**Hand-over after the visit to the spraying contractor**

The customer sprays rice, maize and orchards by contract. He wants a battery-powered multirotor crop sprayer that one operator can bring to the field in a trailer. He expects to take 10,000 a year through his dealers.

**What it must do**
- Carry 100 litres of spray, 100 kg.
- Spray up to 40 litres a minute, with pumps working at about 2 bar.
- Weigh 77 kg with battery and an empty tank.
- Sense obstacles all round and follow the ground.
- Come down under control if one motor stops.
- Survive a full-tank touchdown at 0.5 m/s without bending anything.

**Room**
- Ready to fly, with rotors turning: inside a 3.6 m square, his usual landing pad.
- Packed: trailer bay 1.5 m wide, 1.2 m long and 1.1 m high. Packing must need no tools.

**Battery: he already owns these**
- 52 V, 41 Ah, 14.7 kg; body 300 × 160 mm and 280 mm high, with a handle on top.
- Its plug faces down and takes four 14 mm posts, on a 22 × 18 mm pattern, and two guide pins 56 mm apart. Each side has a guide groove 40.6 mm wide; one side has a latch lug.
- It is swapped at every refill by one person, without tools.

**Surroundings**
- Pesticide, liquid fertiliser, rain, dust, strong sun, and a hose-down every evening.

**Cost**
- Works cost of at most 6,500 euros without the battery.

**Who builds it**
- A farm-machinery maker working in light metal and plastics. It has nobody to lay up composites, and its assembly line has no time for hand fitting.

# The design

**What has to be held in the air**

1. **Loads.** My parts come to about 88 kg with the battery, not 77, so I size for 188 kg at take-off. With four lifting corners, each carries 188 × 9.81 / 4 = 461 N in hover.

2. **Four coaxial pairs.** Four single rotors would lose the aircraft with one motor. Six flat rotors in a ring, inside a 3.6 m square, can be only about 1.2 m across, 6.8 m² together. Four discs of 1,575 mm give 7.8 m², and each corner keeps a second rotor. The lower rotor works in the upper one's wake; I accept that loss. The shafts lean inward by about 4°, so at the upper discs neighbours stand 1,622 mm apart, and the discs clear by 47 mm.

3. **Direct-drive motors.** Each rotor needs an estimated 14 to 15 N m at 1,900 rpm; the rear ones need up to 16 with a full tank. The outrunner gives 14 N m rated and 32 peak, without a gearbox to seal. Peak lift per corner is about 461 × 32 / 14.5 = 1,017 N. Two sealed 6004 bearings carry each shaft.

4. **Moulded blades.** Sixteen blades an aircraft make 160,000 a year. Bought carbon blades would strain the cost aim, so I mould them in PPA-GF30, a nylon that stays strong when moist. The thick nose is a closed hollow box, made of a blade and a bonded shell, for torsional stiffness. Each blade pivots on a steel sleeve and folds along the arm.

**Getting 3.2 m into a trailer**

5. **Hinges in mid-arm.** Arms hinged at the body would lie 873 and 988 mm long beside it, about 1.7 m overall. With hinges 590 mm from the rotor shafts, the front arms fold back and the rear arms forward, by 138°. The packed aircraft is about 1.32 m wide and 1.06 m long.

6. **A hinge that is stiff when shut.** Peak lift bends it with 1,017 N × 0.59 m = 600 N m. Two milled faces, 80 mm high, take the compression. Tension at mid-height is at least 600 / 0.04 = 15 kN, shared by a 12 mm pin and a draw bolt. One pin section of 112 mm² would see 134 MPa if it took everything. An over-centre lever sets the bolt to 3 kN; a ball plunger is the second catch, and a Hall switch reports an open latch.

7. **Bought carbon tubes, 50 × 45 mm**, bonded into forged 6061-T6 fittings. This needs no lay-up. Short screws clock the tubes at roots and hinges and end in the tube's wall, leaving the cable way clear.

**A frame around the battery**

8. **Two 4 mm decks, 62 mm apart**, on extruded beams. Four M8 bolts pass each arm root and both decks into the leg socket. A rear arm's peak moment, 1,017 N × 0.988 m = 1,005 N m, becomes about 15 kN in each deck. The battery drops through the middle onto its socket; a spring leaf snaps over its lug and opens by thumb.

**The tank and its legs**

9. **A tank wider than the frame.** The battery fills the opening above, so the tank comes in from below and rests on two crossbars between the legs. The price is that the crossbars must be unbolted to remove it. Three load cells weigh it. It is rotationally moulded HDPE with 4 mm walls.

10. **A stronger rear crossbar.** It bears three quarters of the liquid at mid-span: 736 N × 0.538 m / 4 = 99 N m, or 63 MPa in a 30 × 3 mm tube standing still. Landing multiplies that, so this bar is 7075-T6. Each skid is one bent 6061 tube.

**Forty litres a minute**

11. **Four atomisers.** At 10 litres a minute, flinging liquid off a 64 mm disc at 10,000 rpm takes 0.167 kg/s × 1,047 rad/s × (0.032 m)² = 0.18 N m; the motor is rated 0.2. Two atomisers would need 0.36 each, over its 0.3 peak. They hang on folding booms.

12. **Two magnet-coupled pumps** on one manifold. Each needs 20 litres a minute × 2 bar = 67 W of hydraulic power; its motor gives 0.2 N m × 942 rad/s = 188 W. No shaft seal meets the chemicals.

**Current, cables and sensors**

13. Loaded hover takes about 530 A; the connector is rated 900 A, and so are the two terminals on each busbar together. Copper busbars feed 10 mm² leads to eight 200 A controllers. The leads run inside the arm tubes and lined hinges, the rear ones also through the side beams, and a heat-set coil pays out 84 mm when an arm folds. Spray hoses run outside; those to the outer atomisers are tied to the booms.

14. The all-round radar, with four cameras on top, stands above the nose. A laser scanner and pilot camera look from the chin, and a second radar looks back.

**Making 10,000 a year**

- Forged, then machined only at working faces: arm roots, hinge halves, motor mounts, bells, blade seats, leg sockets, boom fittings.
- Die-cast A380: stator hubs, controller trays, tees, saddles, latch levers, electronics housings, radar base. Draft and even walls.
- Stamped: decks, blade plates, tank cradle, sensor plate, busbars.
- Extruded and sawn: beams. The crossbars are sawn from tube.
- Cold headed: hinge pins and rotor shafts, then hardened and ground.
- Injection moulded: blades, covers, guards, pump bodies, stalks, discs.
- Bought: motor stators and rotors, controllers, bearings, tubes, sensors, valves, flow meter, fasteners.

**Assembly**

1. Build motors; bond tubes into fittings and blades to shells.
2. Join beams and inner arms between the decks; bolt on the skids.
3. Fit boards, sensors and covers; nose and belly covers last.
4. Lift in the leak-tested tank with its pumps; close the crossbars in front of it and behind it.
5. Hang booms, then outer arms; adjust latches.
6. Check motor directions, then fit blades and battery.

The strainer unscrews for cleaning. Each outer arm comes off at its pin, latch and plugs.

**Check against the brief**

- 100 litres, 100 kg: the tank holds an estimated 101 litres, too close to call: a moulded one has to be measured, and the tank enlarged if it falls short. Lift is to be tested; full, the rear motors exceed their 14 N m rating until roughly a quarter of the load is sprayed, so the stronger motors must be rated for at least 16.
- 40 litres a minute at 2 bar: to be tested.
- 77 kg: **missed**, about 88 kg, and the stronger motors asked for below add to it. Will the customer accept that, or pay for lighter parts?
- 3.6 m square: met, about 3.25 m.
- Packed size: met, about 1.32 × 1.06 × 0.97 m in a bay of 1.5 × 1.2 × 1.1 m, without tools. One operator can't lift 88 − 14.7 = 73 kg into it: has the customer's trailer a ramp or hoist?
- Battery: fits and swaps without tools; met. Its 300 × 160 mm body passes a 304 × 166 mm opening, 40 mm guides enter its 40.6 mm grooves, and the socket has its pattern of posts and pins.
- One motor stopped: **missed** at the rear, otherwise to be tested. Its partner needs about 29 N m of its 32; at the rear with a full tank, 32, which leaves no margin. Stronger lift motors, controllers and plugs are needed, their torque still to be set for the weight they add. While both motors of a corner run, the flight controller limits each to 32 N m, and so the corner's lift to the 1,017 N that the arms are sized for.
- Touchdown at 0.5 m/s: not shown. The impact stress in skids, leg sockets and rear crossbar has to be worked out with a full tank; then to be tested.
- Obstacle sensing and ground following: sensors fitted; to be tested.
- Chemicals, weather and hose-down: to be tested. The motors are open to air; only their bearings are sealed. Their windings need a coating that withstands the spray, still to be specified.
- Cost: not costed; the parts must be priced against the 6,500 euros before release. Moulded blades, forged blanks and stamped decks serve it.
- 10,000 a year: the tooling suits it; line output is to be tested. Hand fitting remains at the four latches; a setting gauge or closer tolerances must replace it.

Weak spots: a thrown blade can kill. In moist PA6-GF30 the blade eye's bore would stand only just under the fatigue limit, by estimate. Moist PPA-GF30 bears about 170 MPa against 110 and is 5% heavier, 0.3 kg an aircraft. If fatigue follows strength, the margin is about 170 / 110 / 1.05 = 1.5; the eye still needs a fatigue test. The hinge load exceeds the latch's preload, so I will test for gaping and fretting. The latch must clamp harder than peak lift pulls; bolt, lever and hand force have to be worked out. Full-tank hover would flatten the battery in 41 Ah / 530 A = 4.6 minutes. At a third of its charge the flight controller warns the pilot; at a quarter it lands the aircraft where it is, with 4.6 / 4 = 1.15 minutes of such hover left. The motor feeds have only the battery's fuse. Each needs its own at the busbar, sized to carry the motor's peak. The rating waits for the stronger motors, and room for eight fuses has to be found between the decks.

**It could still fall or burn**

The stronger lift motors with their controllers and plugs, the harder latch and the motor fuses are still missing from the model that follows. They all hold up its release, and so do the touchdown sum, the pricing of the parts, the windings' coating, the blades' fatigue test and the customer's answer on the weight.

design.py (build123d, millimetres) builds the pieces and their assembly, and ends with product, the parts list, where each made piece names the folder of its shop programs. Its other words: bodies: what moves as one, the first standing still; joins: how the copies of a body hold; joints: a tree, each at 0 in the pose drawn; stops: copies that meet at the end of a range; cables: drawn only; order: each copy with the way it comes from, and how far; show: about six seconds of the product at work; bends: pressed aside as the other moves; limbs: a latch, tab or flap that bends as part of its piece; yearly: how many are made in a year; spec: the ratings, loads, sizes and flows of such a product; drives: what moves each axis; tools: tool points with their payload; balances: it walks, flies, swims or balances. Part 1 of 5:

FILE: design.py
"""Coaxial crop-spraying drone of the 100 litre class: four folding arms, eight rotors, four atomisers.

The nose points to -y, so the aircraft's left is +x. Arm fittings are drawn with x outward along their tube.
"""

import math
from collections import namedtuple
from functools import cache

from build123d import *


Hole = namedtuple("Hole", "at along d depth thread reamed", defaults=(0, False))  # thread: how deep it is tapped
PITCH = {3: 0.5, 4: 0.7, 5: 0.8, 6: 1, 8: 1.25, 10: 1.5, 12: 1.5, 16: 1.5, 33: 1.5}
UP, DOWN = (0, 0, 1), (0, 0, -1)
SIDES = (1, -1)
ALONG = Plane.YZ  # features that run along x
ASIDE = Plane(origin=(0, 0, 0), x_dir=(1, 0, 0), z_dir=(0, 1, 0))  # features that run along y


def tan(degrees):
    return math.tan(math.radians(degrees))


def polar(r, degrees):
    return r * math.cos(math.radians(degrees)), r * math.sin(math.radians(degrees))


def corners(x, y):
    return [(x, y), (-x, y), (-x, -y), (x, -y)]


def both_sides(points):
    return points + [(-x, *rest) for x, *rest in reversed(points)]


# ---- Rotor pattern and arms
POD_X, POD_Y = 819, 828
HEADING = {"front": -43, "rear": 50}  # of the left arms, from x
ROOT_SPAN = {"front": 873, "rear": 988}  # from the middle of the arm root to the rotor axis
DIHEDRAL, POD_TILT = 1.2, 3
ARM_D, ARM_WALL = 50, 2.5
BOND_BORE = ARM_D + 0.2  # room for the epoxy
HINGE_SPAN, ESC_SPAN, REST_SPAN, WHIP_SPAN = 590, 197, 292, 815  # from the rotor axis

# ---- Centre frame
FRAME_Z, BEAM_H, BEAM_W, BEAM_WEB, BEAM_FLANGE, DECK_T = 692, 62, 28, 4, 8, 4
DECK_TOP, DECK_BOTTOM = FRAME_Z + BEAM_H / 2 + DECK_T, FRAME_Z - BEAM_H / 2 - DECK_T
SIDE_BEAM_X, SIDE_BEAM_Y, SIDE_BEAM_L = 169, -80, 120
SIDE_SCREWS = (-48, -12, 12, 48)
CROSSBEAM_Y, CROSSBEAM_L = {"front": -266, "rear": 104}, 292
CROSS_SCREWS = (-135, -15, 15, 135)
PLUG_WINDOW_X, PLUG_WINDOW = 102, (44, 42, 6)
DECK_OUTLINE = [(178, -280, 8), (232, -222, 10), (185, -176, 20), (185, 14, 12), (200, 22, 12), (237, 67, 10), (174, 120, 10)]
BAY_OUTLINE = [(132, -179, 6), (152, -159, 6), (152, -33, 6), (132, -13, 6)]
DECK_CABLE_HOLES, DECK_CABLE_D = [(100, -232), (-100, -232)], 28
SOCKET_Y, SOCKET_WINDOW, SOCKET_SCREW_X = -202, (64, 24, 4), 43
COVER_SCREWS = [(80, -198), (-80, -198)]
REAR_COVER_SCREWS = [(110, 45), (-110, 45)]
MODULE_X, MODULE_Y, MODULE_SCREW_X = 68, -264, 29
ROOT_BOLTS, ROOT_HOLE, ROOT_ENDS, ROOT_SEAT_X, ROOT_EAR_X, EAR_Z = corners(20, 32), 8.5, (-30, 53), 33, 43, 42.5

# ---- Arm hinge and latch
PIN_Y, PIN_D, FOLD = 45, 12, 138
FORK_ROWS = [(0, 62, 80, 16), (-42, 59, 78, 27), (-88, 56, 57, 27.5), (-100, 55.2, 56, 27.3)]  # x, width, height, corner
KNUCKLE_ROWS = [(0, 62, 80, 16), (42, 59, 78, 27), (66, 57.6, 68, 27.5), (93, 56, 57, 27.5)]
FORK_GAP, FORK_SEAT_Z, BARREL_Z = 52.2, 38.5, 25
JOINT_STOCK = 1  # forged onto both joint faces and milled off: they stop the arm close beside its pin
TUBE_STOP, CABLE_BORE, KNUCKLE_BOLT_X = 20, 42, 82
FORK_BOLT_X, FORK_BOLT_Z, FORK_BOLT_WELL = -42, 34.5, 11
TUBE_HOLE = 6.2  # two short screws clock each bonded tube and back up its bond; they end in its wall, so that its bore stays clear
LINER_BORE, LINER_L = 36, 19.6
LEVER_PIVOT, DRAW_PIN, NUT_SEAT_X = (-25, -47), (-38, -48.5), 12  # the draw bolt lies 1.5 past centre
LEVER_SWING, LUG_Z, LEVER_Z, LEVER_BACK, LEVER_END, DOWEL_SEAT = 44, 18.5, 25.2, -58, 85, 8.03
LATCH_RIB_Y, HALL_X, STUD_X = -39, 48, 63.7
PLUNGER_Y, PLUNGER_L, PLUNGER_BALL, PLUNGER_STROKE = -46, 16, 4.5, 1.5  # the second catch: its ball snaps 1.2 under the stud's head
EAR_ROOT_Y, LUG_ROOT_Y, PIN_SEAT_D, BUSH_D, RIB_Z = 31.5, -35, 22, 14, 40.5

# ---- Lift motor
MOUNT_H, MOUNT_D, MOUNT_BOLT_X, MOUNT_SOCKET = 100, 101, -88, (-112, -54)
MOTOR_D, MOTOR_H = 168, 74
FOOT_R, FOOT_PILOT, FOOT_T = 42, 72, 6
MOUNT_PILOT, MOUNT_BOLT_SEAT, SPOT_FACE = (FOOT_PILOT + 0.1, 4), 31, 14
STATOR_D, STATOR_BORE, STATOR_Z, STATOR_H, SLOTS, POLES = 155, 118, 22, 16, 36, 42
BEARING, BEARING_Z, BEARING_SEAT = (20, 42, 12), (0, 30), 41.98  # 6004 with C3 clearance; only its outer ring is pressed, in N7
HUB_H, HUB_D, HUB_PILOT_H = 42, 123, 3
RING_BORE, RING_Z = 162, (15.5, 46)
SHAFT_D, SHAFT_END, SHAFT_HEAD, CIRCLIP_GROOVE = 20.01, -4, (25.95, 3), (19, 1.3)  # pressed into the bell; groove to DIN 471
JOURNAL_D, END_PLAY = 19.99, 0.15  # g5: the shaft slides through both inner rings, and the thrust seats them
BELL_BORE, BELL_SPIGOT, BELL_RIM_Z, BELL_PARTING = 19.97, RING_BORE - 0.08, 56, 50
GUARD_SCREWS = [polar(57.5, a) for a in (45, 165, 285)]
LEAD_R = 70

# ---- Propeller
ROTOR_D, BLADE_PIVOT, BLADE_FOLD, BLADE_STOWED = 1575, 46, 97, 92
PARK = {"front": 13, "rear": 7}  # of a folded propeller, from its arm
PROP_SCREWS = [polar(26, a) for a in (45, 135, 225, 315)]
CLAMP_OUTLINE = [(24, -30, 10), (65, -15, 14), (65, 15, 14), (24, 30, 10)]
SEAT_T, BLADE_WASHER_T, BLADE_ROOT_T, BLADE_PLATE_T, SLEEVE_D = 10, 1, 15.8, 6, 14
BLADE_SPRING = (14.2, 28, 0.8, 1.2)  # bore, outside, thickness, fitted height; 1.8 free
SEAT_BORE, SEAT_PAD_D = 26, 32
POST_TOP = SEAT_T + 2 * BLADE_WASHER_T + BLADE_ROOT_T + BLADE_SPRING[3]
BLADE_ROWS = [  # distance from the pivot, chord, pitch angle, thickness, leading edge ahead of the axis, slimness of the tail
    (12, 39, 0, 14.8, 19.5, 0.5), (45, 40, 3, 14.8, 19, 0.8), (90, 68, 10, 14.5, 28, 1.4), (145, 92, 15, 14.2, 36, 2), (215, 100, 13.5, 13.4, 37, 2.4),
    (320, 88, 10.5, 11.8, 32, 2.5), (450, 70, 8.5, 9, 25, 2.5), (580, 54, 7, 6, 18, 2.5), (680, 40, 6, 3.8, 12, 2.2), (ROTOR_D / 2 - BLADE_PIVOT, 22, 5.5, 2, 0, 2)]
BLADE_WALL, BLADE_EYE_R, GATE_FLAT = 4.2, 24, 23.5
EYE_FACE_R, EYE_FACE_T, EYE_BEVEL = 15.5, 6, 1.8  # outside the washers, the eye's faces slope down into the shank
SHANK_END, SHANK_ROUNDNESS = BLADE_ROWS[2][0], 0.3  # the shank leaves the eye nearly oblong
BLADE_RISE = 1.5  # above the eye, so that the blade's pull balances its lift there
BLADE_HOLLOW = [(0.17, 0.85), (0.11, 0.77), (0.08, 0.54), (0.07, 0.43), (0.06, 0.38), (0.07, 0.36)]  # from and to, as shares of the chord
SHELL_PLAN = [(-30, 60), (-30, -30), (30, -30), (90, -21), (145, -24), (215, -24), (320, -17), (450, -8), (580, 4), (580, 60)]

# ---- Speed controller box; y points away from the tube
ESC_BOX, TRAY_Y, CAGE_Y = (152, 112, 12), (26, 29), 68
CRADLE_SCREWS = corners(55, 33)
ESC_SIZE, ESC_X, ESC_Z, ESC_SCREWS = (108, 30, 46), 2, 26, [(-35, 38), (40, 38)]
CAGE_SCREWS = [(-63, 42), (-63, -42), (66, 0)]
ESC_PLUG, ESC_PLUG_Z, ESC_POLES = (44, 9, 25), 8, [(8, (10, 0)), (7, (-10, 0))]  # its unequal poles key it

# ---- Landing gear
SKID_D, SKID_WALL, SKID_BEND, SKID_X, SKID_Z, LEG_LEAN = 30, 3, 60, 358, 18, 13.5
FOOT_Y, RAKE = {"front": -369, "rear": 470}, {"front": 14, "rear": -34}
ARCH = [(-205, SKID_Z), (-119, 60), (212, 60), (296, SKID_Z)]
LEG_TOP, LEG_BOLT, LEG_SOCKET_L, LEG_FLANGE_T = 45, 95, 118, 16  # along the leg, from the deck
BAR_Z, BAR_WALL, BAR_SHORT, TEE_BAR_SCREW = {"front": 390, "rear": 307}, 3, 20, -58
SADDLE_X, SADDLE_SCREWS, SADDLE_T, SADDLE_FLANGE = {"front": (126, -126), "rear": (0,)}, corners(11, 23), 19, 7
REAR_RADAR_FLOOR, LIMITER, LIMITER_FLANGE = 3, (5.3, 8), (11, 1)  # bore and outside; across and thick
LIMITER_TOP = SADDLE_T + REAR_RADAR_FLOOR + LIMITER_FLANGE[1]
BUMPER_Z, LAMP_SCREW_X = 274, 22
SUPPLY_D, SUPPLY_RUN, SUPPLY_TIE_Z = 10, (-18, 18), 462  # the spray box's cable, beside the left front leg
LEG_BORE, LEG_BOLT_SEAT, CLAMP_GAP = SKID_D + 0.3, 19.5, 0.5
BRACKET_SCREWS, TONGUE_T, FORK_DEPTH = [(31, 16), (31, -16)], 8, 15.5

# ---- Booms and atomisers
BOOM_PIVOT, BOOM_HEADING, BOOM_FOLD = (75, 28, -7), 28.5, 115  # the pivot, from the rear tee
BOOM_D, BOOM_ENDS, BOOM_ROOT_L, BOOM_EYE_T, BOOM_GAP, BOOM_FORK = 20, (48, 450), 104, 24, 35, 48
BOOM_WASHER, BOOM_SLEEVE, BOOM_BLANK_T = (10.5, 30, 2.5), (10.2, 16, 12), 30  # a nylon and a steel washer lie on each side of the eye
BOOM_STACK = BOOM_EYE_T + 4 * BOOM_WASHER[2]  # it lies on the lower ear, and the springs press on it by a sleeve that slides in the upper ear
BOOM_DROP, BOOM_SLEEVE_HOLE = (BOOM_GAP - BOOM_STACK) / 2, 16.5
BOOM_SPRING = (10.2, 28, 1.5, 1.7)  # two stand rim to rim; 2.2 free
STALK_HALF, STALK_WALL, HEAD_D, HEAD_H = 17, 2.5, 64, 68
HEAD_FLANGE_D, HEAD_FLANGE_Z = 76, 57
HOSE_D, HOSE_RUN, HOSE_TIE_X = 12, (25, -8), 150  # the outer atomiser's hose, beside the boom
STALKS = {  # side outline along the boom, the foot of the head and its cant, screws, the valve's stem and its angle
    "outer": dict(outline=[(402, -26, 9), (456, -26, 9), (472, -9, 9), (541, -8, 20), (606, -30, 9), (640, -30, 9), (640, -4, 12), (541, 36, 30), (478, 36, 20), (446, 15, 9), (402, 15, 9)],
                  head=(630, -88, 8), screws=[(424, -15), (466, 8), (530, 15), (606, -4)], valve=(500, -8.6, 0), rib=442, peg=416),
    "inner": dict(outline=[(215, -16, 9), (222, -45, 9), (276, -124, 9), (322, -112, 9), (272, -18, 12), (272, 16, 9), (215, 16, 9)],
                  head=(316, -172, 18), screws=[(245, -22), (262, -62), (289, -100)], valve=(236, -65.5, -56), rib=244, peg=230)}
VALVE_STEM = [polar(5.5, a) for a in range(0, 360, 60)]
JET_R, STALK_GAP, HEAD_SCREWS, ATOMISER_D, LEAD_Z = 24.3, 0.25, [(0, -12), (0, 12)], 40, 47.5
FEED_D, BOOM_BARB, PUMP_BARB = 8, 9, 13.95  # for hoses of 8 and 13 bore
BEAD_D, BEAD_L, CLIP_SEAT = 15.4, 3, 8  # the bead behind which a pump hose is clamped
ATOMISER_L, DISC_D, DISC_Z, DISC_HUB, MIST_D, MIST_Z, MIST_FLOOR = 58, 64, -19, 8, 80, (-7, -9), -2.5
FEED, FEED_L, VALVE_PORT = Pos(-JET_R, 0, 14) * Rot(0, -55, 0), 24, (26, 0, -38)  # the feed pipe's knee, with z toward its hose

# ---- Tank: corners of its blocks, rounded off by TANK_R
TANK_R, TANK_FILLET, TANK_WALL = 22, 4, 4
TANK_BELLY = [(186, -221, 292), (180, -221, 428), (158, -192, 481), (222, -170, 278), (206, -170, 405), (176, -150, 481),
              (234, 198, 285), (212.5, 235, 410), (180.5, 245, 490), (120, -90, 224), (140, 161, 217), (200, 221, 267.3)]
TANK_WAIST = [(166, 14, 470), (150, 14, 612), (157, 255, 620), (174, 255, 470)]
TANK_TOWER = [(200, 250, 360), (232, 215, 680), (130, 255, 742), (90, 150, 736), (110, 150, 690), (110, 150, 360), (42, 466, 730),
              (42, 466, 360)]  # its back stays 40 clear of the lower rotors
TANK_SUMP = [(18, 102, 129), (18, 70, 131), (40, 169, 185.2), (98, 160, 228), (70, -25, 232)]
TANK_RECESS = [(92, -166, 510), (104, -260, 510), (92, -105, 210), (110, -260, 210)]
TANK_BACK, TANK_LEDGE, LEDGE_RISE = 220, 371, 1  # the notch for the rear crossbar; its ledge sits on the cradle
TANK_NOTCH = [(TANK_BACK, 200), (490, 200), (490, TANK_LEDGE + (490 - TANK_BACK) * tan(LEDGE_RISE)), (TANK_BACK, TANK_LEDGE)]
NECK_Y, NECK_D, NECK_TOP = 255, 120, 792
FILLER = Pos(0, NECK_Y, 0) * Rot(0, 0, 20)
TANK_PARTING = [(102, 129), (161, 217), (198, 285), (220, 362), (235, 410), (241, 445), (215, 680), (NECK_Y, 742)]  # through its widest corners
LOAD_PIN, PIN_ROUND, PIN_NECK, PIN_GROOVE = (36, 32), 7, 35, (33, 31.6, 33.2)  # its groove, to DIN 471: diameter, from, to
THREAD_LEAD, THREAD_STARTS, THREAD_ARC, THREAD_CREST, THREAD_Z = 12, 3, 80, 62.4, NECK_TOP - 10  # of the neck
CRADLE_T, CRADLE_HALF, CRADLE_SHELF, CRADLE_BOLTS = 3, 130, 45, both_sides([(50, -12), (105, -20)])
CRADLE_FACE = Pos(0, TANK_BACK + TANK_R, BAR_Z["rear"]) * Rot(-90, 0, 0)
SLOPE = 140  # the tank's under-rear faces, turned from facing up
PORT_FACE = Pos(0, 138, 159.2) * Rot(-SLOPE, 0, 0) * Pos(0, 0, TANK_R)
METER_FACE = Pos(0, 202, 251.4) * Rot(-SLOPE, 0, 0) * Pos(0, 0, TANK_R)
BOX_FACE = Pos(0, -116, 264) * Rot(101.5, 0, 0) * Pos(0, 0, TANK_R)
LEVEL_FACE = Pos(0, 22.5, 181.5) * Rot(133.2, 0, 0) * Pos(0, 0, TANK_R)
INSERT_D, INSERT_FLANGE, PORT_D = 6, 1.6, 33
TANK_INSERTS = [(PORT_FACE, [(0, 29), (0, -29)]), (METER_FACE, [(22, 0), (-22, 0)]), (BOX_FACE, [(40, 44), (-40, 44)]),
                (LEVEL_FACE, [(16, 0), (-16, 0)]), (BOX_FACE, [(19, 178), (19, 194)]), (CRADLE_FACE, CRADLE_BOLTS)]

# ---- Pumps
PUMP_INLET, VOLUTE_X, VOLUTE_BORE, PUMP_FLANGE, PUMP_SCREWS = 60, (52, 78), 54, (70, 70, 7), corners(28.5, 28.5)
OUTLET, SPIGOT_END = (63, -15, -52), 70
CUP_FLANGE_T, LANTERN_FLANGE, LANTERN_END, IMPELLER_DISC, MAGNET_Z = 3, 8, 118, (-5, -7.5), (1, 15)

# ---- Nose: corners of the covers, rounded off by COVER_R
COVER_R, COVER_WALL, SEAM_Y, SEAM_LEAN = 4, 2.5, -282, 0.6
NOSE = [(45, -410, 716), (74, -381, 651), (185, -270, 660), (185, -270, 737), (76, -356, 774), (92, -270, 776), (42, -362, 624), (50, -328, 602), (66, -270, 599)]
HOOD = [(90, -295, 776), (94, -187, 776), (165, -295, 736), (198, -240, 738), (198, -186, 738), (166, -295, 715), (199, -240, 715), (199, -185, 715)]
BELLY = [(119, -295, 665), (118, -295, 630), (60, -295, 600), (119, -185, 665), (118, -186, 630), (60, -188, 600)]
TAIL = [(140, -6, 715), (186, 58, 715), (186, 114, 715), (139, -5, 738), (185, 58, 738), (185, 113, 738), (125, 15, 752), (140, 95, 752)]
NOSE_SCREW_X, NOSE_SCREW_Z = 138, 680
RTK, RTK_Z = (166, -214), 792
FRONT_WHIP, FRONT_WHIP_Z = (106, -250), 612
RADAR_Y, RADAR_Z, RADAR_D, RADOME_H = -300, 780, 108, 156
RADOME_SCREWS = (30, 150, 270)
BATTERY, BATTERY_Y, BATTERY_Z = (300, 160, 280), -96, 520

# ---- Boards
BOARD_T, BOARD_CORNER, BOARD_HOLE = 1.6, 3, 3.2
DISTRIBUTION, STANDOFF = (246, 50), 15
STACK_HOLES, WING_HOLES = corners(30, 15), [(68, 0), (-68, 0)]  # about the middle of the crossbeam
DISTRIBUTION_PLUGS = {"upper module": (-9, 12), "front arm": (9, 12), "supply": (-9, 0), "rear arm": (9, 0), "lower module": (-9, -12),
                      "payload": (9, -12)}  # outward and up, from the middle of each window of the crossbeam
PLUG_Y, STACK_PLUG, CONVERTER_PADS = -291, (0, -19), corners(59, 13)
AVIONICS, AVIONICS_BOX, AVIONICS_HUMP = (72, 50), (258, 60, 5), (84, 39)  # the hump's length, and its ceiling above the beam
SPRAY_BOX, SPRAY_BOX_H, SPRAY_BOARD, SPRAY_HOLES = (136, 76, 8), 50, (124, 64), corners(57, 27)
SPRAY_PLUG_Y, SUPPLY_X, SUPPLY_HOLE, LIGHT_PIPE = 26, 52, 16, (0, 26)
PLUG_H, SUPPLY_PLUG_H = 17.5, 24  # mated, above the spray board
BOX_SOCKETS = [(-40, -1), (-20, -1), (0, -1), (20, -1), (40, -1), (-12, 1), (12, 1)]  # along the box, and its lower or upper wall


# ======================================================================== features
def outline(points):
    """A closed sketch through (x, y) or (x, y, corner radius)."""
    face = Face(Wire.make_polygon([p[:2] for p in points]))
    for x, y, *radius in points:
        if radius:
            face = face.fillet_2d(radius[0], [min(face.vertices(), key=lambda v: math.hypot(v.X - x, v.Y - y))])
    return face if face.normal_at().Z > 0 else -face


def rounded(width, height, radius, at=(0, 0)):
    face = Face.make_rect(width, height, Plane((*at, 0)))
    return face.fillet_2d(radius, face.vertices())


def feature(solid, at, on, mode):
    """Adds or cuts the solid at one spot of a plane, or at each of a list."""
    add([solid.moved(on.location * Pos(*spot)) for spot in (at if isinstance(at, list) else [at])], mode=mode)


def pad(sketch, start, end, draft=0, on=Plane.XY, mode=Mode.ADD, at=(0, 0)):
    """Extrudes the sketch from start to end, narrowing by the draft."""
    rise = (0, 0, abs(end - start))
    solid = Solid.extrude_taper(sketch.face(), rise, draft) if draft else Solid.extrude(sketch.face(), rise)
    feature(Pos(0, 0, start) * (solid if end > start else solid.mirror(Plane.XY)), at, on, mode)


def revolved(profile):
    return Solid.revolve(Plane.XZ * outline(profile), 360, Axis.Z)


def turned(profile, at=(0, 0), on=Plane.XY, mode=Mode.ADD):
    """Revolves a profile of (radius, height)."""
    feature(revolved(profile), at, on, mode)


def post(d, start, end, draft=0, at=(0, 0), on=Plane.XY, mode=Mode.ADD):
    """A round boss or hole, d across at its start."""
    turned([(0, start), (d / 2, start), (d / 2 - abs(end - start) * tan(draft), end), (0, end)], at, on, mode)


def block(x, y, z, mode=Mode.ADD):
    """A box between two values of each of x, y and z."""
    with Locations((min(x), min(y), min(z))):
        Box(*(max(v) - min(v) for v in (x, y, z)), align=Align.MIN, mode=mode)


def drill(holes):
    """Drilled, reamed and tapped holes; a thread is plain, at its major diameter."""
    cuts = []
    for hole in holes:
        r = (hole.d - PITCH[hole.d] if hole.thread else hole.d) / 2
        mouth = [(hole.d / 2, -1), (hole.d / 2, hole.thread), (r, hole.thread)] if hole.thread else [(r, -1)]
        cuts.append(Plane(hole.at, z_dir=hole.along) * revolved([(0, -1), *mouth, (r, hole.depth), (0, hole.depth + 0.6 * r)]))
    add(cuts, mode=Mode.SUBTRACT)


def facets(points):
    """The faceted solid round these corners and their mirror images."""
    with BuildPart() as solid:
        ConvexPolyhedron(both_sides(points))
    return solid.part


def grown(solid, radius):
    """The solid grown all round, which rounds its edges."""
    return solid.solid().offset_3d([], radius, kind=Kind.ARC).fix()


def mirrored(solid, about=Plane.YZ):
    with BuildPart() as other:
        add(solid)
        mirror(about=about, mode=Mode.REPLACE)
    return other.part


def frame(origin, z, x=None):
    return Plane(origin, x_dir=x, z_dir=z).location


def point(place, *xyz):
    return (place * Pos(*xyz)).position


def way(place, *xyz):
    return (point(place, *xyz) - place.position).normalized()


def opposite(place):
    """Where the mirrored piece stands on the other side of the aircraft."""
    flip = lambda v: Vector(-v.X, v.Y, v.Z)
    return frame(flip(place.position), flip(way(place, *UP)), -flip(way(place, 1, 0, 0)))


def root_place(end, side=1):
    heading = HEADING[end] if side > 0 else 180 - HEADING[end]
    return Pos(side * POD_X, math.copysign(POD_Y, HEADING[end]), FRAME_Z) * Rot(0, 0, heading) * Pos(-ROOT_SPAN[end], 0, 0)


def leg_point(end, z):
    return Vector(SKID_X - (z - SKID_Z) * tan(LEG_LEAN), FOOT_Y[end] + (z - SKID_Z) * tan(RAKE[end]), z)


SKID_PLANE = Plane((SKID_X, 0, SKID_Z), x_dir=(0, 1, 0), z_dir=(1, 0, tan(LEG_LEAN)))


def leg_place(end, z=DECK_BOTTOM):
    """On a left leg: z up the tube, x square to the skid's plane."""
    return frame(leg_point(end, z), leg_point(end, 1) - leg_point(end, 0), SKID_PLANE.z_dir)


# ======================================================================== centre frame
BEAM_SCREWS = [(s * SIDE_BEAM_X, SIDE_BEAM_Y + y) for s in SIDES for y in SIDE_SCREWS] + [(x, y) for y in CROSSBEAM_Y.values() for x in CROSS_SCREWS]
DECK_BOLTS = [tuple(point(root_place(end, s), x, y, 0))[:2] for end in HEADING for s in SIDES for x, y in ROOT_BOLTS]
DECK_PUNCHED = [(5.5, BEAM_SCREWS), (ROOT_HOLE, DECK_BOLTS), (DECK_CABLE_D, DECK_CABLE_HOLES), (60, [(45, 40), (-45, 40)])]
DECK_TAPPED = [Hole((x, y, DECK_T), DOWN, 4, 8, 6) for x, y in COVER_SCREWS + REAR_COVER_SCREWS + [(s * SOCKET_SCREW_X, SOCKET_Y) for s in SIDES]] + [
    Hole((s * MODULE_X + t * MODULE_SCREW_X, MODULE_Y, DECK_T), DOWN, 3, 8, 6) for s in SIDES for t in SIDES]


def make_deck_plate():
    with BuildPart() as plate:
        with BuildSketch():
            add(outline(both_sides(DECK_OUTLINE)))
            add(outline(both_sides(BAY_OUTLINE)), mode=Mode.SUBTRACT)
            add(rounded(*SOCKET_WINDOW, at=(0, SOCKET_Y)), mode=Mode.SUBTRACT)
            for d, spots in DECK_PUNCHED:
                with Locations(*spots):
                    Circle(d / 2, mode=Mode.SUBTRACT)
        extrude(amount=DECK_T)
        drill(DECK_TAPPED)
    return plate.part


def bevelled(width, height, bevel):
    x, y = width / 2, height / 2
    return both_sides([(x - bevel, -y), (x, bevel - y), (x, y - bevel), (x - bevel, y)])


BEAM_PROFILE = bevelled(BEAM_W, BEAM_H, 0.8), bevelled(BEAM_W - 2 * BEAM_WEB, BEAM_H - 2 * BEAM_FLANGE, 1.5)


def beam_section():
    with BuildSketch() as section:
        add(outline(BEAM_PROFILE[0]))
        add(outline(BEAM_PROFILE[1]), mode=Mode.SUBTRACT)
    return section.sketch


def flange_holes(stations):
    return [Hole((x, 0, s * BEAM_H / 2), (0, 0, -s), 5, 12, 10) for x in stations for s in SIDES]


SIDE_BEAM_HOLES = flange_holes(SIDE_SCREWS) + [Hole((0, BEAM_W / 2, z), (0, -1, 0), 4, 8, 6) for z in (15, -15)]
CROSSBEAM_FACE_HOLES = [Hole((x, -BEAM_W / 2, z), (0, 1, 0), 3, 8, 6) for x, z in STACK_HOLES + WING_HOLES] + [
    Hole((s * NOSE_SCREW_X, -BEAM_W / 2, NOSE_SCREW_Z - FRAME_Z), (0, 1, 0), 4, 8, 6) for s in SIDES]


def make_side_beam():
    with BuildPart() as beam:
        pad(beam_section(), -SIDE_BEAM_L / 2, SIDE_BEAM_L / 2, on=ALONG)
        drill(SIDE_BEAM_HOLES)
    return beam.part


def make_crossbeam():
    with BuildPart() as beam:
        pad(beam_section(), -CROSSBEAM_L / 2, CROSSBEAM_L / 2, on=ALONG)
        for s in SIDES:
            pad(rounded(*PLUG_WINDOW, at=(s * PLUG_WINDOW_X, 0)), -BEAM_W, BEAM_W, on=ASIDE, mode=Mode.SUBTRACT)
        drill(flange_holes(CROSS_SCREWS) + CROSSBEAM_FACE_HOLES)
    return beam.part


def make_battery_guide():
    """A rail for the battery's groove; z = 0 lies on the side beam."""
    with BuildPart() as guide:
        pad(rounded(40, 60, 6), 0, 15, 1)
        pad(rounded(33.4, 53.4, 3), 15, 3, 1, mode=Mode.SUBTRACT)
        for y in (15, -15):
            post(4.6, 3, 0, 1, (0, y), mode=Mode.SUBTRACT)
    return guide.part


CATCH_T, CATCH_W, CATCH_R, CATCH_X = 0.8, 48, 3.2, -18.6
CATCH_LINE = [(10, 0.4), (CATCH_X, 0.4), (CATCH_X, 62), (-6, 78)]  # the middle of the strip
CATCH_WINDOW, CATCH_WINDOW_Z, CATCH_PRELOAD, CATCH_OPEN, BATTERY_LUG = (22, 16, 1), 46, 2, 6, 4


def make_battery_catch():
    """A leaf spring that presses on the battery's side; the left one's window snaps over the battery's lug, and its flared top is the
    thumb tab. The right one keeps the battery against it"""
    with BuildPart() as catch:
        with BuildSketch(Plane.XZ):
            with BuildLine():
                FilletPolyline(*CATCH_LINE, radius=CATCH_R + CATCH_T / 2)
            trace(line_width=CATCH_T)
        extrude(amount=CATCH_W / 2, both=True)
        pad(rounded(*CATCH_WINDOW, (0, CATCH_WINDOW_Z)), CATCH_X - 1, CATCH_X + 1, on=ALONG, mode=Mode.SUBTRACT)
        for y in SIDE_SCREWS[1:3]:
            post(5.5, 0, CATCH_T, at=(0, y), mode=Mode.SUBTRACT)
    return catch.part


BUSBAR, BUSBAR_CORNER, BUSBAR_Z, SOCKET_POLE_X = (150, 24, 4), 4, 14, (-14, 14)
LUG, LUG_X, LUG_SCREWS = (43, 22, 27), 52.5, [(-10.5, 0), (10.5, 0)]
BUSBAR_HOLES = [*SOCKET_POLE_X, *(s * LUG_X + x for s in SIDES for x, _ in LUG_SCREWS)]
BOOT_WALL, BOOT_ROOM, BOOT_LIP = 2, 10.5, 0.7


def make_busbar():
    with BuildPart() as bar:
        pad(rounded(*BUSBAR[:2], BUSBAR_CORNER), 0, BUSBAR[2])
        for x in BUSBAR_HOLES:
            post(6.6, 0, BUSBAR[2], at=(x, 0), mode=Mode.SUBTRACT)
    return bar.part


def boot_outline(grow=0):
    return rounded(BUSBAR[0] + 2 * grow, BUSBAR[1] + 2 * (BUSBAR_Z + grow), BUSBAR_CORNER + grow)


def make_busbar_boot():
    """Covers both busbars and their screws, parts plus from minus, and hooks behind their ends; z = 0 is their back."""
    with BuildPart() as boot:
        pad(boot_outline(BOOT_WALL), -BOOT_WALL, BOOT_ROOM + BOOT_WALL)
        pad(boot_outline(), 0, BOOT_ROOM, mode=Mode.SUBTRACT)
        pad(boot_outline(-BOOT_LIP), -BOOT_WALL, 0, mode=Mode.SUBTRACT)
        block((-30, 30), (-40, 40), (-BOOT_WALL, 0), Mode.SUBTRACT)  # for the socket
        pad(outline(corners(BUSBAR[0] / 2 + 1, 1.4)), 0, BOOT_ROOM)
    return boot.part


# ======================================================================== arms
ROOT_AXIS = Plane(Rot(0, -DIHEDRAL, 0) * ALONG.location)


def tube_screw_hole(x, seat, side):
    wall = seat - ARM_D / 2
    return Hole((x, 0, side * seat), (0, 0, -side), 6, wall + 6, wall + 3.5)


def arm_root_forging():
    with BuildPart() as root:
        post(59, *ROOT_ENDS, on=ALONG)
        pad(outline([(ROOT_ENDS[0], 0), (ROOT_ENDS[0] + 1, -31), (ROOT_ENDS[1] - 1, -31), (ROOT_ENDS[1], 0), (ROOT_ENDS[1] - 1, 31), (ROOT_ENDS[0] + 1, 31)]),
            -40, 40, on=Plane.XZ, mode=Mode.INTERSECT)  # draft on both ends
        for s in SIDES:
            for x in (-20, 20):
                pad(rounded(19, 83, 9.4, (x, 0)), 0, s * (BEAM_H / 2 + 1), 2)
            pad(rounded(24, 18, 8.9, (ROOT_EAR_X - 3, 0)), 0, s * EAR_Z, 2)
    return root.part


def make_arm_root():
    with BuildPart() as root:
        add(arm_root_forging())
        for s in SIDES:
            block((-40, ROOT_SEAT_X), (-50, 50), (s * BEAM_H / 2, s * 50), Mode.SUBTRACT)  # seats of the decks
        post(BOND_BORE, -40, 60, on=ROOT_AXIS, mode=Mode.SUBTRACT)
        post(ROOT_HOLE, -50, 50, at=ROOT_BOLTS, mode=Mode.SUBTRACT)
        drill([tube_screw_hole(ROOT_EAR_X, EAR_Z, s) for s in SIDES])
    return root.part


def hinge_sleeve(rows):
    loft([ALONG.offset(x) * rounded(*size) for x, *size in rows], ruled=True)


def hinge_cheek(plan, low, high, reach):
    """An ear with this plan between two heights; it thins toward reach, away from the joint face."""
    with BuildPart() as cheek:
        for x in (reach, -math.copysign(15, reach)):
            pad(rounded(160, high - low, 2, (0, (low + high) / 2)), 0, x, 1.2, ALONG)
        pad(plan, -50, 50, mode=Mode.INTERSECT)
    add(cheek.part)


def hinge_fork_forging():
    x, y = LEVER_PIVOT
    ear = outline([(-46, 12), (0, 8), (0, PIN_Y - 13), (13, PIN_Y - 12.6, 12), (13, PIN_Y + 12.6, 12), (0, PIN_Y + 13), (-10, PIN_Y + 12.6, 12), (-46, 20)])
    lug = outline([(JOINT_STOCK, -20), (x - 5.5, -20), (x - 5.5, y + 5.5), (x - 8, y + 1.5), (x - 8, y - 8, 7), (-4, LEVER_BACK + 0.2), (0, LEVER_BACK),
                   (JOINT_STOCK, LEVER_BACK + 0.1)])
    with BuildPart() as fork:
        hinge_sleeve(FORK_ROWS)
        pad(rounded(*FORK_ROWS[0][1:]), 0, JOINT_STOCK, 3, ALONG)
        for low, high in ((24.8, 39.6), (-39.6, -24.8)):
            hinge_cheek(ear, low, high, -50)
        for low, high in ((6, 19.6), (-19.6, -6)):
            hinge_cheek(lug, low, high, -40)
    return fork.part


def make_hinge_fork():
    with BuildPart() as fork:
        add(hinge_fork_forging())
        block((0, 20), (-70, EAR_ROOT_Y), (-50, 50), Mode.SUBTRACT)  # the joint face
        post(BOND_BORE, -101, -TUBE_STOP, on=ALONG, mode=Mode.SUBTRACT)
        post(CABLE_BORE, -TUBE_STOP, 1, on=ALONG, mode=Mode.SUBTRACT)
        block((-60, 20), (EAR_ROOT_Y, 70), (-FORK_GAP / 2, FORK_GAP / 2), Mode.SUBTRACT)
        post(PIN_D, -50, 50, at=(0, PIN_Y), mode=Mode.SUBTRACT)
        for s in SIDES:
            post(PIN_SEAT_D, s * FORK_SEAT_Z, s * 50, at=(0, PIN_Y), mode=Mode.SUBTRACT)  # seats of the pin's head and nut
            block((-45, 5), (-70, LUG_ROOT_Y), (s * LUG_Z, s * 30), Mode.SUBTRACT)  # faces for the lever's cheeks
            post(FORK_BOLT_WELL, s * FORK_BOLT_Z, s * 50, at=(FORK_BOLT_X, 0), mode=Mode.SUBTRACT)
            drill([tube_screw_hole(FORK_BOLT_X, FORK_BOLT_Z, s)])
        post(DOWEL_SEAT, -30, 30, at=LEVER_PIVOT, mode=Mode.SUBTRACT)
    return fork.part


def hinge_knuckle_forging():
    stop = PIN_Y - (PIN_Y - 30.6) / math.cos(math.radians(FOLD))  # its tip meets the fork's side when the arm is folded
    lug = outline([(-JOINT_STOCK, -20), (-JOINT_STOCK, -56.4), (0, -56.5), (NUT_SEAT_X - 1.2, -56), (NUT_SEAT_X, DRAW_PIN[1]), (NUT_SEAT_X, -20)])
    with BuildPart() as knuckle:
        hinge_sleeve(KNUCKLE_ROWS)
        pad(rounded(*KNUCKLE_ROWS[0][1:]), 0, -JOINT_STOCK, 3, ALONG)
        hinge_cheek(rounded(25, 25.2, 12.4, (0, PIN_Y)), -BARREL_Z - 1, BARREL_Z + 1, 15)
        hinge_cheek(outline([(0, 10), (36, 10), (36, 26), (6, stop - 1), (0, stop)]), -16, 16, 40)
        for low, high in ((4.5, 15), (-15, -4.5)):
            hinge_cheek(lug, low, high, 15)
        hinge_cheek(outline([(0, -20), (0, LATCH_RIB_Y - 2.2), (90, LATCH_RIB_Y - 0.3), (90, -20)]), -10, 10, 92)  # rib for the sensor and the stud
        pad(rounded(19, 2 * EAR_Z + 6, 4), 0, KNUCKLE_BOLT_X + 10, 1.2, ALONG)  # rib that ends in the ears of the tube's screws
    return knuckle.part


KNUCKLE_HOLES = [Hole((HALL_X, LATCH_RIB_Y, 0), (0, 1, 0), 8, 20, 17.5), Hole((STUD_X, LATCH_RIB_Y, 0), (0, 1, 0), 6, 20, 17.5)]


def make_hinge_knuckle():
    with BuildPart() as knuckle:
        add(hinge_knuckle_forging())
        block((-20, 0), (-70, EAR_ROOT_Y), (-50, 50), Mode.SUBTRACT)  # the joint face
        post(BOND_BORE, TUBE_STOP, 100, on=ALONG, mode=Mode.SUBTRACT)
        post(CABLE_BORE, -1, TUBE_STOP, on=ALONG, mode=Mode.SUBTRACT)
        post(BUSH_D, -50, 50, at=(0, PIN_Y), mode=Mode.SUBTRACT)  # H7 for the bushes
        for s in SIDES:
            block((-20, 20), (EAR_ROOT_Y, 70), (s * BARREL_Z, s * 30), Mode.SUBTRACT)
            block((-1, KNUCKLE_BOLT_X - 10), (-15, 15), (s * RIB_Z, s * 50), Mode.SUBTRACT)
            block((0, 100), (-15, 15), (s * EAR_Z, s * 50), Mode.SUBTRACT)
        block((NUT_SEAT_X, 100), (LATCH_RIB_Y, -60), (-20, 20), Mode.SUBTRACT)
        drill(KNUCKLE_HOLES + [tube_screw_hole(KNUCKLE_BOLT_X, EAR_Z, s) for s in SIDES])
    return knuckle.part


def make_hinge_liner():
    """Lines the cable way of a hinge half; the harness slides over its rounded mouths."""
    bore, outside, end = LINER_BORE / 2, CABLE_BORE / 2 - 0.1, LINER_L / 2
    with BuildPart() as liner:
        turned([(outside, 0), (outside - 0.1, end), (bore + 0.1, end, 2.2), (bore, 0), (bore + 0.1, -end, 2.2), (outside - 0.1, -end)])
    return liner.part


HINGE_PIN = [(0, 4), (8.5, 4), (9, 3.5), (9, 0), (5.98, 0), (5.98, -72), (4.51, -74.5), (4.51, -76), (5, -76), (5, -90), (0, -90)]


def make_hinge_pin():
    with BuildPart() as pin:
        turned(HINGE_PIN)
    return pin.part


LEVER_HOLES = [Hole((*LEVER_PIVOT, LEVER_Z), DOWN, 8.1, 54), Hole((*DRAW_PIN, LEVER_Z), DOWN, DOWEL_SEAT, 54, reamed=True),
               Hole((LEVER_END, PLUNGER_Y, 0), (-1, 0, 0), 8, PLUNGER_L + 6, PLUNGER_L + 3)]


def latch_lever_casting():
    """A channel, open toward the tube."""
    back = LEVER_BACK - 3
    with BuildPart() as lever:
        pad(rounded(134, 2 * LEVER_Z, 3, (LEVER_END - 67, 0)), back, -38, 1, ASIDE)
        pad(rounded(170, 2 * LUG_Z + 1.2, 2, (18, 0)), -38, LEVER_BACK, 1, ASIDE, Mode.SUBTRACT)
        pad(outline([(-55, -55), (-44, -42), (-25, -39), (15, -39), (60, -50), (90, -52), (90, -30), (-55, -30)]), -30, 30, mode=Mode.SUBTRACT)
        pad(rounded(5.6, 14, 1.5), LEVER_BACK, PLUNGER_Y + 6, 1.5, ASIDE, at=[(LEVER_END - x, 0) for x in (3, PLUNGER_L - 3)])  # the plunger's lugs
        turned([(4.1, LEVER_BACK), (6.3, LEVER_BACK), (6.1, LEVER_BACK + 2.5), (4.2, LEVER_BACK + 2.5)], (HALL_X, 0), ASIDE)  # the magnet's cup
    return lever.part


def make_latch_lever():
    with BuildPart() as lever:
        add(latch_lever_casting())
        drill(LEVER_HOLES)
    return lever.part


MOUNT_AXIS = Rot(0, POD_TILT, 0)  # the arm, as the mount sees it


def mount_holes(side):
    return [Hole((*polar(FOOT_R, a), side * MOUNT_H / 2), (0, 0, -side), 6, 16, 12) for a in (45, 135, 225, 315)]


def motor_mount_forging():
    top, end = MOUNT_H / 2 + 1, MOUNT_SOCKET[0]
    with BuildPart() as mount:
        turned([(0, end - 3), (29, end - 3), (31, -30), (0, -30)], on=Plane(MOUNT_AXIS * ALONG.location))
        pad(outline([(end - 2.8, 0), (end + 1, -35), (0, -35), (0, 35), (end + 1, 35)]), -40, 40, on=Plane(MOUNT_AXIS * ASIDE.location), mode=Mode.INTERSECT)
        turned([(0, -32.5), (9, -32), (10, 0), (9, 32), (0, 32.5)], (MOUNT_BOLT_X, 0), Plane(MOUNT_AXIS * ASIDE.location))
        for s in SIDES:
            post(MOUNT_D, 0, s * top, 1.5)
            with PolarLocations(49, 4, 45):
                post(15, 0, s * 42, 3)
        turned([(0, -top), (45.5, -top), (44, 0), (45.5, top), (0, top)], mode=Mode.SUBTRACT)
        with PolarLocations(0, 4, 45):
            for s in SIDES:
                pad(outline([(48, -14), (48, 14), (32.5, 7, 6), (32.5, -7, 6)]), 0, s * top, 2)
    return mount.part


def make_motor_mount():
    across = Plane(MOUNT_AXIS * ASIDE.location)
    with BuildPart() as mount:
        add(motor_mount_forging())
        post(BOND_BORE, -120, MOUNT_SOCKET[1], on=Plane(MOUNT_AXIS * ALONG.location), mode=Mode.SUBTRACT)
        post(6.6, -40, 40, 0, (MOUNT_BOLT_X, 0), across, Mode.SUBTRACT)
        for s in SIDES:
            post(SPOT_FACE, s * MOUNT_BOLT_SEAT, s * 40, 0, (MOUNT_BOLT_X, 0), across, Mode.SUBTRACT)
            post(120, s * MOUNT_H / 2, s * 60, mode=Mode.SUBTRACT)
            post(MOUNT_PILOT[0], s * (MOUNT_H / 2 - MOUNT_PILOT[1]), s * 60, mode=Mode.SUBTRACT)
            drill(mount_holes(s))
    return mount.part


def make_arm_rest():
    """A collar on the front arm, whose horn takes the folded rear arm."""
    with BuildPart() as rest:
        for s in SIDES:
            post(ARM_D + 9, 0, s * 11, 1)
            pad(outline([(-8, 28), (-50, 28, 40), (-90, 43, 2), (-88, 36), (-61, 17, 30), (-45, -16, 5), (-12, -26)]), 0, s * 2.5, 2)
        turned([(0, -11), (25.25, -11), (25.05, 0), (25.25, 11), (0, 11)], mode=Mode.SUBTRACT)
    return rest.part


WHIP_HOLE = [Hole((0, -44, 0), (0, 1, 0), 6, 10, 8.2)]


def whip_collar_moulding():
    with BuildPart() as collar:
        for s in SIDES:
            post(ARM_D + 7, 0, s * 14, 1)
            pad(rounded(22, 24, 3, (0, -32)), 0, s * 14, 0.6)
            pad(rounded(15, 10, 2, (0, -33.5)), s * 14, 0, 1, mode=Mode.SUBTRACT)
        turned([(0, -14), (25.25, -14), (25.05, 0), (25.25, 14), (0, 14)], mode=Mode.SUBTRACT)
    return collar.part


def make_whip_collar():
    with BuildPart() as collar:
        add(whip_collar_moulding())
        drill(WHIP_HOLE)
    return collar.part


# ======================================================================== speed controller box
TRAY_TAPPED = [Hole((x, 1, z), (0, 1, 0), 4, 15, 12) for x, z in CRADLE_SCREWS]


def controller_tray_casting():
    with BuildPart() as tray:
        pad(rounded(*ESC_BOX), TRAY_Y[1], TRAY_Y[0], 2, ASIDE)
        for s in SIDES:
            pad(rounded(6, 66, 2, (s * CRADLE_SCREWS[0][0], 0)), TRAY_Y[0], 1, 2, ASIDE)
        post(10, TRAY_Y[0], 1, 1.5, CRADLE_SCREWS, ASIDE)
        post(ARM_D, -80, 80, on=ALONG, mode=Mode.SUBTRACT)
        pad(rounded(64, 30, 8), TRAY_Y[0], TRAY_Y[1], 3, ASIDE, Mode.SUBTRACT)
        post(4.8, TRAY_Y[0], TRAY_Y[1], 3, [(x, s * z) for x, z in ESC_SCREWS for s in SIDES] + CAGE_SCREWS, ASIDE, Mode.SUBTRACT)
    return tray.part


def make_controller_tray():
    with BuildPart() as tray:
        add(controller_tray_casting())
        drill(TRAY_TAPPED)
    return tray.part


def cage_skin(wall=0):
    length, width, corner = ESC_BOX
    with BuildPart() as skin:
        pad(rounded(length - 2 * wall, width - 2 * wall, corner - wall), TRAY_Y[1], CAGE_Y - wall, 3, ASIDE)
        fillet(skin.edges().group_by(Axis.Y)[-1], 7 - wall)
    return skin.part


def cage_vents():
    with BuildPart() as vents:
        pad(rounded(15, 50, 3), CAGE_Y + 1, 42, 3, ASIDE, at=[(x, s * 40) for x in range(-44, 45, 22) for s in SIDES])
    return vents.part


def make_controller_cage():
    with BuildPart() as cage:
        add(cage_skin())
        add(cage_skin(2.2), mode=Mode.SUBTRACT)
        post(8, CAGE_Y - 2, TRAY_Y[1], 0.6, CAGE_SCREWS, ASIDE)
        post(2.9, TRAY_Y[1], 43.5, 0.5, CAGE_SCREWS, ASIDE, Mode.SUBTRACT)
        post(4.6, CAGE_Y, 46, 1, CAGE_SCREWS, ASIDE, Mode.SUBTRACT)
        add(cage_vents(), mode=Mode.SUBTRACT)
        pad(rounded(12, 20, 2), TRAY_Y[1], 60, 3, ASIDE, Mode.SUBTRACT, [(75, ESC_Z), (75, -ESC_Z)])  # ways of the phase wires
        pad(rounded(12, 58, 2, (-75, 0)), TRAY_Y[1], 43, 3, ASIDE, Mode.SUBTRACT)  # window of the status lamp
    return cage.part


FAIRING = [(28, -80), (35, -62), (35, 48), (28, 80)]


def fairing_skin():
    with BuildPart() as skin:
        turned([(0, -80), *FAIRING, (0, 80)], on=ALONG)
        pad(rounded(159, 100, 2), -1, -40, 1.5, ASIDE, Mode.INTERSECT)
    return skin.part


def make_controller_fairing():
    with BuildPart() as fairing:
        add(fairing_skin())
        pad(rounded(84, 20, 6, (-6, 0)), -30, -36, 10, ASIDE)
        post(11, -1, -24, 1, CRADLE_SCREWS, ASIDE)
        with BuildPart(mode=Mode.SUBTRACT):
            turned([(0, -81), (25.2, -81), (32.5, -62), (32.5, 48), (25.2, 81), (0, 81)], on=ALONG)
            pad(rounded(3.4, 80, 1), -36, 0, 0.6, ASIDE, Mode.SUBTRACT, [(x, 0) for x, _ in CRADLE_SCREWS[:2]])  # ribs that bear on the tube
            post(10, -24, 0, 0.6, CRADLE_SCREWS, ASIDE, Mode.SUBTRACT)
        post(5, -24, -1, 0.6, CRADLE_SCREWS, ASIDE, Mode.SUBTRACT)
        post(ARM_D, -90, 90, on=ALONG, mode=Mode.SUBTRACT)
    return fairing.part


# ======================================================================== lift motor
HUB_HOLES = [Hole((*polar(FOOT_R, a), 0), UP, 6.6, 8) for a in (0, 90, 180, 270)] + [Hole((x, y, 0), UP, 3, 10, 8) for x, y in GUARD_SCREWS]

def stator_hub_casting():
    with BuildPart() as hub:
        turned([(0, -HUB_PILOT_H), (36.4, -HUB_PILOT_H), (36.6, -0.5), (27, -0.5), (26, HUB_H + 0.5), (0, HUB_H + 0.5)])
        turned([(56, -0.5), (62.2, -0.5), (61.8, 12), (61, 13), (60.8, STATOR_Z + 0.5), (59.7, STATOR_Z + 0.5), (59.4, 38), (56.7, 38)])
        with PolarLocations(0, 12, 15):
            pad(rounded(33, 3.2, 1, (41.5, 0)), -0.5, 30, 1)
        with PolarLocations(0, 4):
            pad(outline([(26, -7), (50, -13.4), (50, 13.4), (26, 7)]), -0.5, FOOT_T, 2)
        post(8, -0.5, 13, 1.5, GUARD_SCREWS)
        turned([(0, -3), (20.7, -3), (20.3, 11.5), (18.3, 11.5), (18.7, 30.5), (20.3, 30.5), (20.7, 42.5), (0, 42.5)], mode=Mode.SUBTRACT)
    return hub.part


def make_stator_hub():
    with BuildPart() as hub:
        add(stator_hub_casting())
        turned([(0, -5), (FOOT_PILOT / 2, -5), (FOOT_PILOT / 2, 0), (HUB_D / 2, 0), (HUB_D / 2, STATOR_Z), (STATOR_BORE / 2, STATOR_Z), (STATOR_BORE / 2, HUB_H), (0, HUB_H)], mode=Mode.INTERSECT)
        seat = BEARING_SEAT / 2
        turned([(0, -3), (seat + 0.5, -3), (seat, -2.5), (seat, BEARING[2]), (0, BEARING[2])], mode=Mode.SUBTRACT)
        turned([(0, HUB_H), (seat + 0.5, HUB_H), (seat, HUB_H - 0.5), (seat, BEARING_Z[1]), (0, BEARING_Z[1])], mode=Mode.SUBTRACT)
        drill(HUB_HOLES)
    return hub.part


BELL_HOLES = [Hole((x, y, MOTOR_H), DOWN, 6, 16, 12) for x, y in PROP_SCREWS]


def rotor_bell_forging():
    with BuildPart() as bell:
        turned([(78.2, 42), (84.6, 42), (85, BELL_PARTING), (84.6, BELL_RIM_Z), (78, BELL_RIM_Z), (77.5, BELL_PARTING)])
        turned([(0, HUB_H - 1), (13, HUB_H - 1), (13.5, 47), (33.7, 47), (34, BELL_PARTING), (33.7, 54), (18, 54), (17, MOTOR_H + 1), (0, MOTOR_H + 1)])
        with PolarLocations(0, 8, 22.5):
            for z in (47.5, 53.5):
                pad(rounded(50, 8, 1, (55, 0)), BELL_PARTING, z, 5)
        with PolarLocations(0, 2, 45, 180):
            pad(rounded(66.4, 15, 7.4), 53, MOTOR_H + 1, 2)
    return bell.part


def make_rotor_bell():
    with BuildPart() as bell:
        add(rotor_bell_forging())
        bore, spigot = BELL_BORE / 2, BELL_SPIGOT / 2
        turned([(bore, HUB_H), (spigot, HUB_H), (spigot, RING_Z[1]), (MOTOR_D / 2, RING_Z[1]), (MOTOR_D / 2, MOTOR_H), (bore + 0.5, MOTOR_H), (bore, MOTOR_H - 0.5)], mode=Mode.INTERSECT)
        drill(BELL_HOLES)
    return bell.part


def make_rotor_shaft():
    r, head, (groove, wide) = SHAFT_D / 2, SHAFT_HEAD[0] / 2, CIRCLIP_GROOVE
    top, journal = MOTOR_H + SHAFT_HEAD[1], JOURNAL_D / 2
    with BuildPart() as shaft:
        turned([(0, SHAFT_END), (journal - 0.6, SHAFT_END), (journal, SHAFT_END + 1), (journal, -END_PLAY - wide), (groove / 2, -END_PLAY - wide),
                (groove / 2, -END_PLAY), (journal, -END_PLAY), (journal, HUB_H + 1), (r, HUB_H + 1),
                (r, MOTOR_H), (head, MOTOR_H), (head, top - 0.5), (head - 0.5, top), (0, top)])
    return shaft.part


GUARD_SKIN = [(80.5, -2), (83.7, 3), (84, 14)]


def make_motor_guard():
    with BuildPart() as guard:
        turned([(51.5, -2), *GUARD_SKIN, (82, 14), (81.7, 3.6), (79.4, 0), (51.6, 0)])
        post(17.6, 0, -2, 2, (LEAD_R, 0), mode=Mode.SUBTRACT)
        post(3.5, 0, -2, 2, GUARD_SCREWS, mode=Mode.SUBTRACT)
        with PolarLocations(0, 17, 20, 340):
            pad(rounded(12, 4, 1.5, (LEAD_R, 0)), 0, -2, 2, mode=Mode.SUBTRACT)  # air inlets and drains
    return guard.part


COVER_CROWN = [(0, MOTOR_H), (40, MOTOR_H), (83.9, 68)]
COVER_UNDER = [(84, 65.8), (40, MOTOR_H - 2.2), (0, MOTOR_H - 2.2)]


def make_cooling_cover():
    """Its vanes pump air out of the bell; the bell's cross keys it."""
    with BuildPart() as cover:
        turned(COVER_CROWN + COVER_UNDER)
        post(36, 71, 75, 2, mode=Mode.SUBTRACT)
        with PolarLocations(0, 2, 45, 180):
            pad(rounded(66.2, 14.8, 7), 71, 75, 2, mode=Mode.SUBTRACT)
        with BuildPart(mode=Mode.PRIVATE) as vane:
            pad(outline(corners(12.4, 1)), 72, BELL_RIM_Z, 0.8, at=(71, 0))
            turned([(0, 50), (0, MOTOR_H - 1), (40, MOTOR_H - 1), (84, 67), (84, 50)], mode=Mode.INTERSECT)
        with PolarLocations(0, 24, 7.5):
            add(vane.part)
    return cover.part


# ======================================================================== propeller
BLADE_BOLTS = [(BLADE_PIVOT, 0), (-BLADE_PIVOT, 0)]


def blade_seat_forging():
    with BuildPart() as seat:
        pad(outline(both_sides(CLAMP_OUTLINE)), -1, 7, 3)
        post(30, 7, SEAT_T + 1, 5, BLADE_BOLTS)
        post(14, 7, POST_TOP + 1, 3, PROP_SCREWS)
    return seat.part


def make_blade_seat():
    with BuildPart() as seat:
        add(blade_seat_forging())
        block((-70, 70), (-40, 40), (0, POST_TOP), Mode.INTERSECT)
        post(SEAT_BORE, -1, 30, mode=Mode.SUBTRACT)  # on the shaft's head
        post(SEAT_PAD_D, SEAT_T, 20, at=BLADE_BOLTS, mode=Mode.SUBTRACT)
        post(10, -1, 20, at=BLADE_BOLTS, mode=Mode.SUBTRACT)  # M10
        post(6.6, -1, 30, at=PROP_SCREWS, mode=Mode.SUBTRACT)
    return seat.part


BLADE_PLATE_HOLES = [(10.2, BLADE_BOLTS), (6.6, PROP_SCREWS), (22, [(0, 0)])]


def make_blade_plate():
    with BuildPart() as plate:
        with BuildSketch():
            add(outline(both_sides(CLAMP_OUTLINE)))
            for d, spots in BLADE_PLATE_HOLES:
                with Locations(*spots):
                    Circle(d / 2, mode=Mode.SUBTRACT)
        extrude(amount=BLADE_PLATE_T)
    return plate.part


def aerofoil(row, share, face=0):
    """The point at a share of the chord, on the upper (1) or lower (-1) face or on the camber line."""
    x, chord, angle, thickness, lead, tail = row
    crest = 1 / (1 + 2 * tail)
    roundness = min(max(x / SHANK_END, SHANK_ROUNDNESS), 1)
    half = (thickness - 0.3) / 2 * (math.sqrt(share / crest) * ((1 - share) / (1 - crest)) ** tail) ** roundness + 0.5 * share if face else 0
    camber = (BLADE_RISE + 0.16 * chord * share * (1 - share)) * min(angle / 10, 1)
    return Vector(x, lead - share * chord, camber + face * half).rotate(Axis.X, angle)
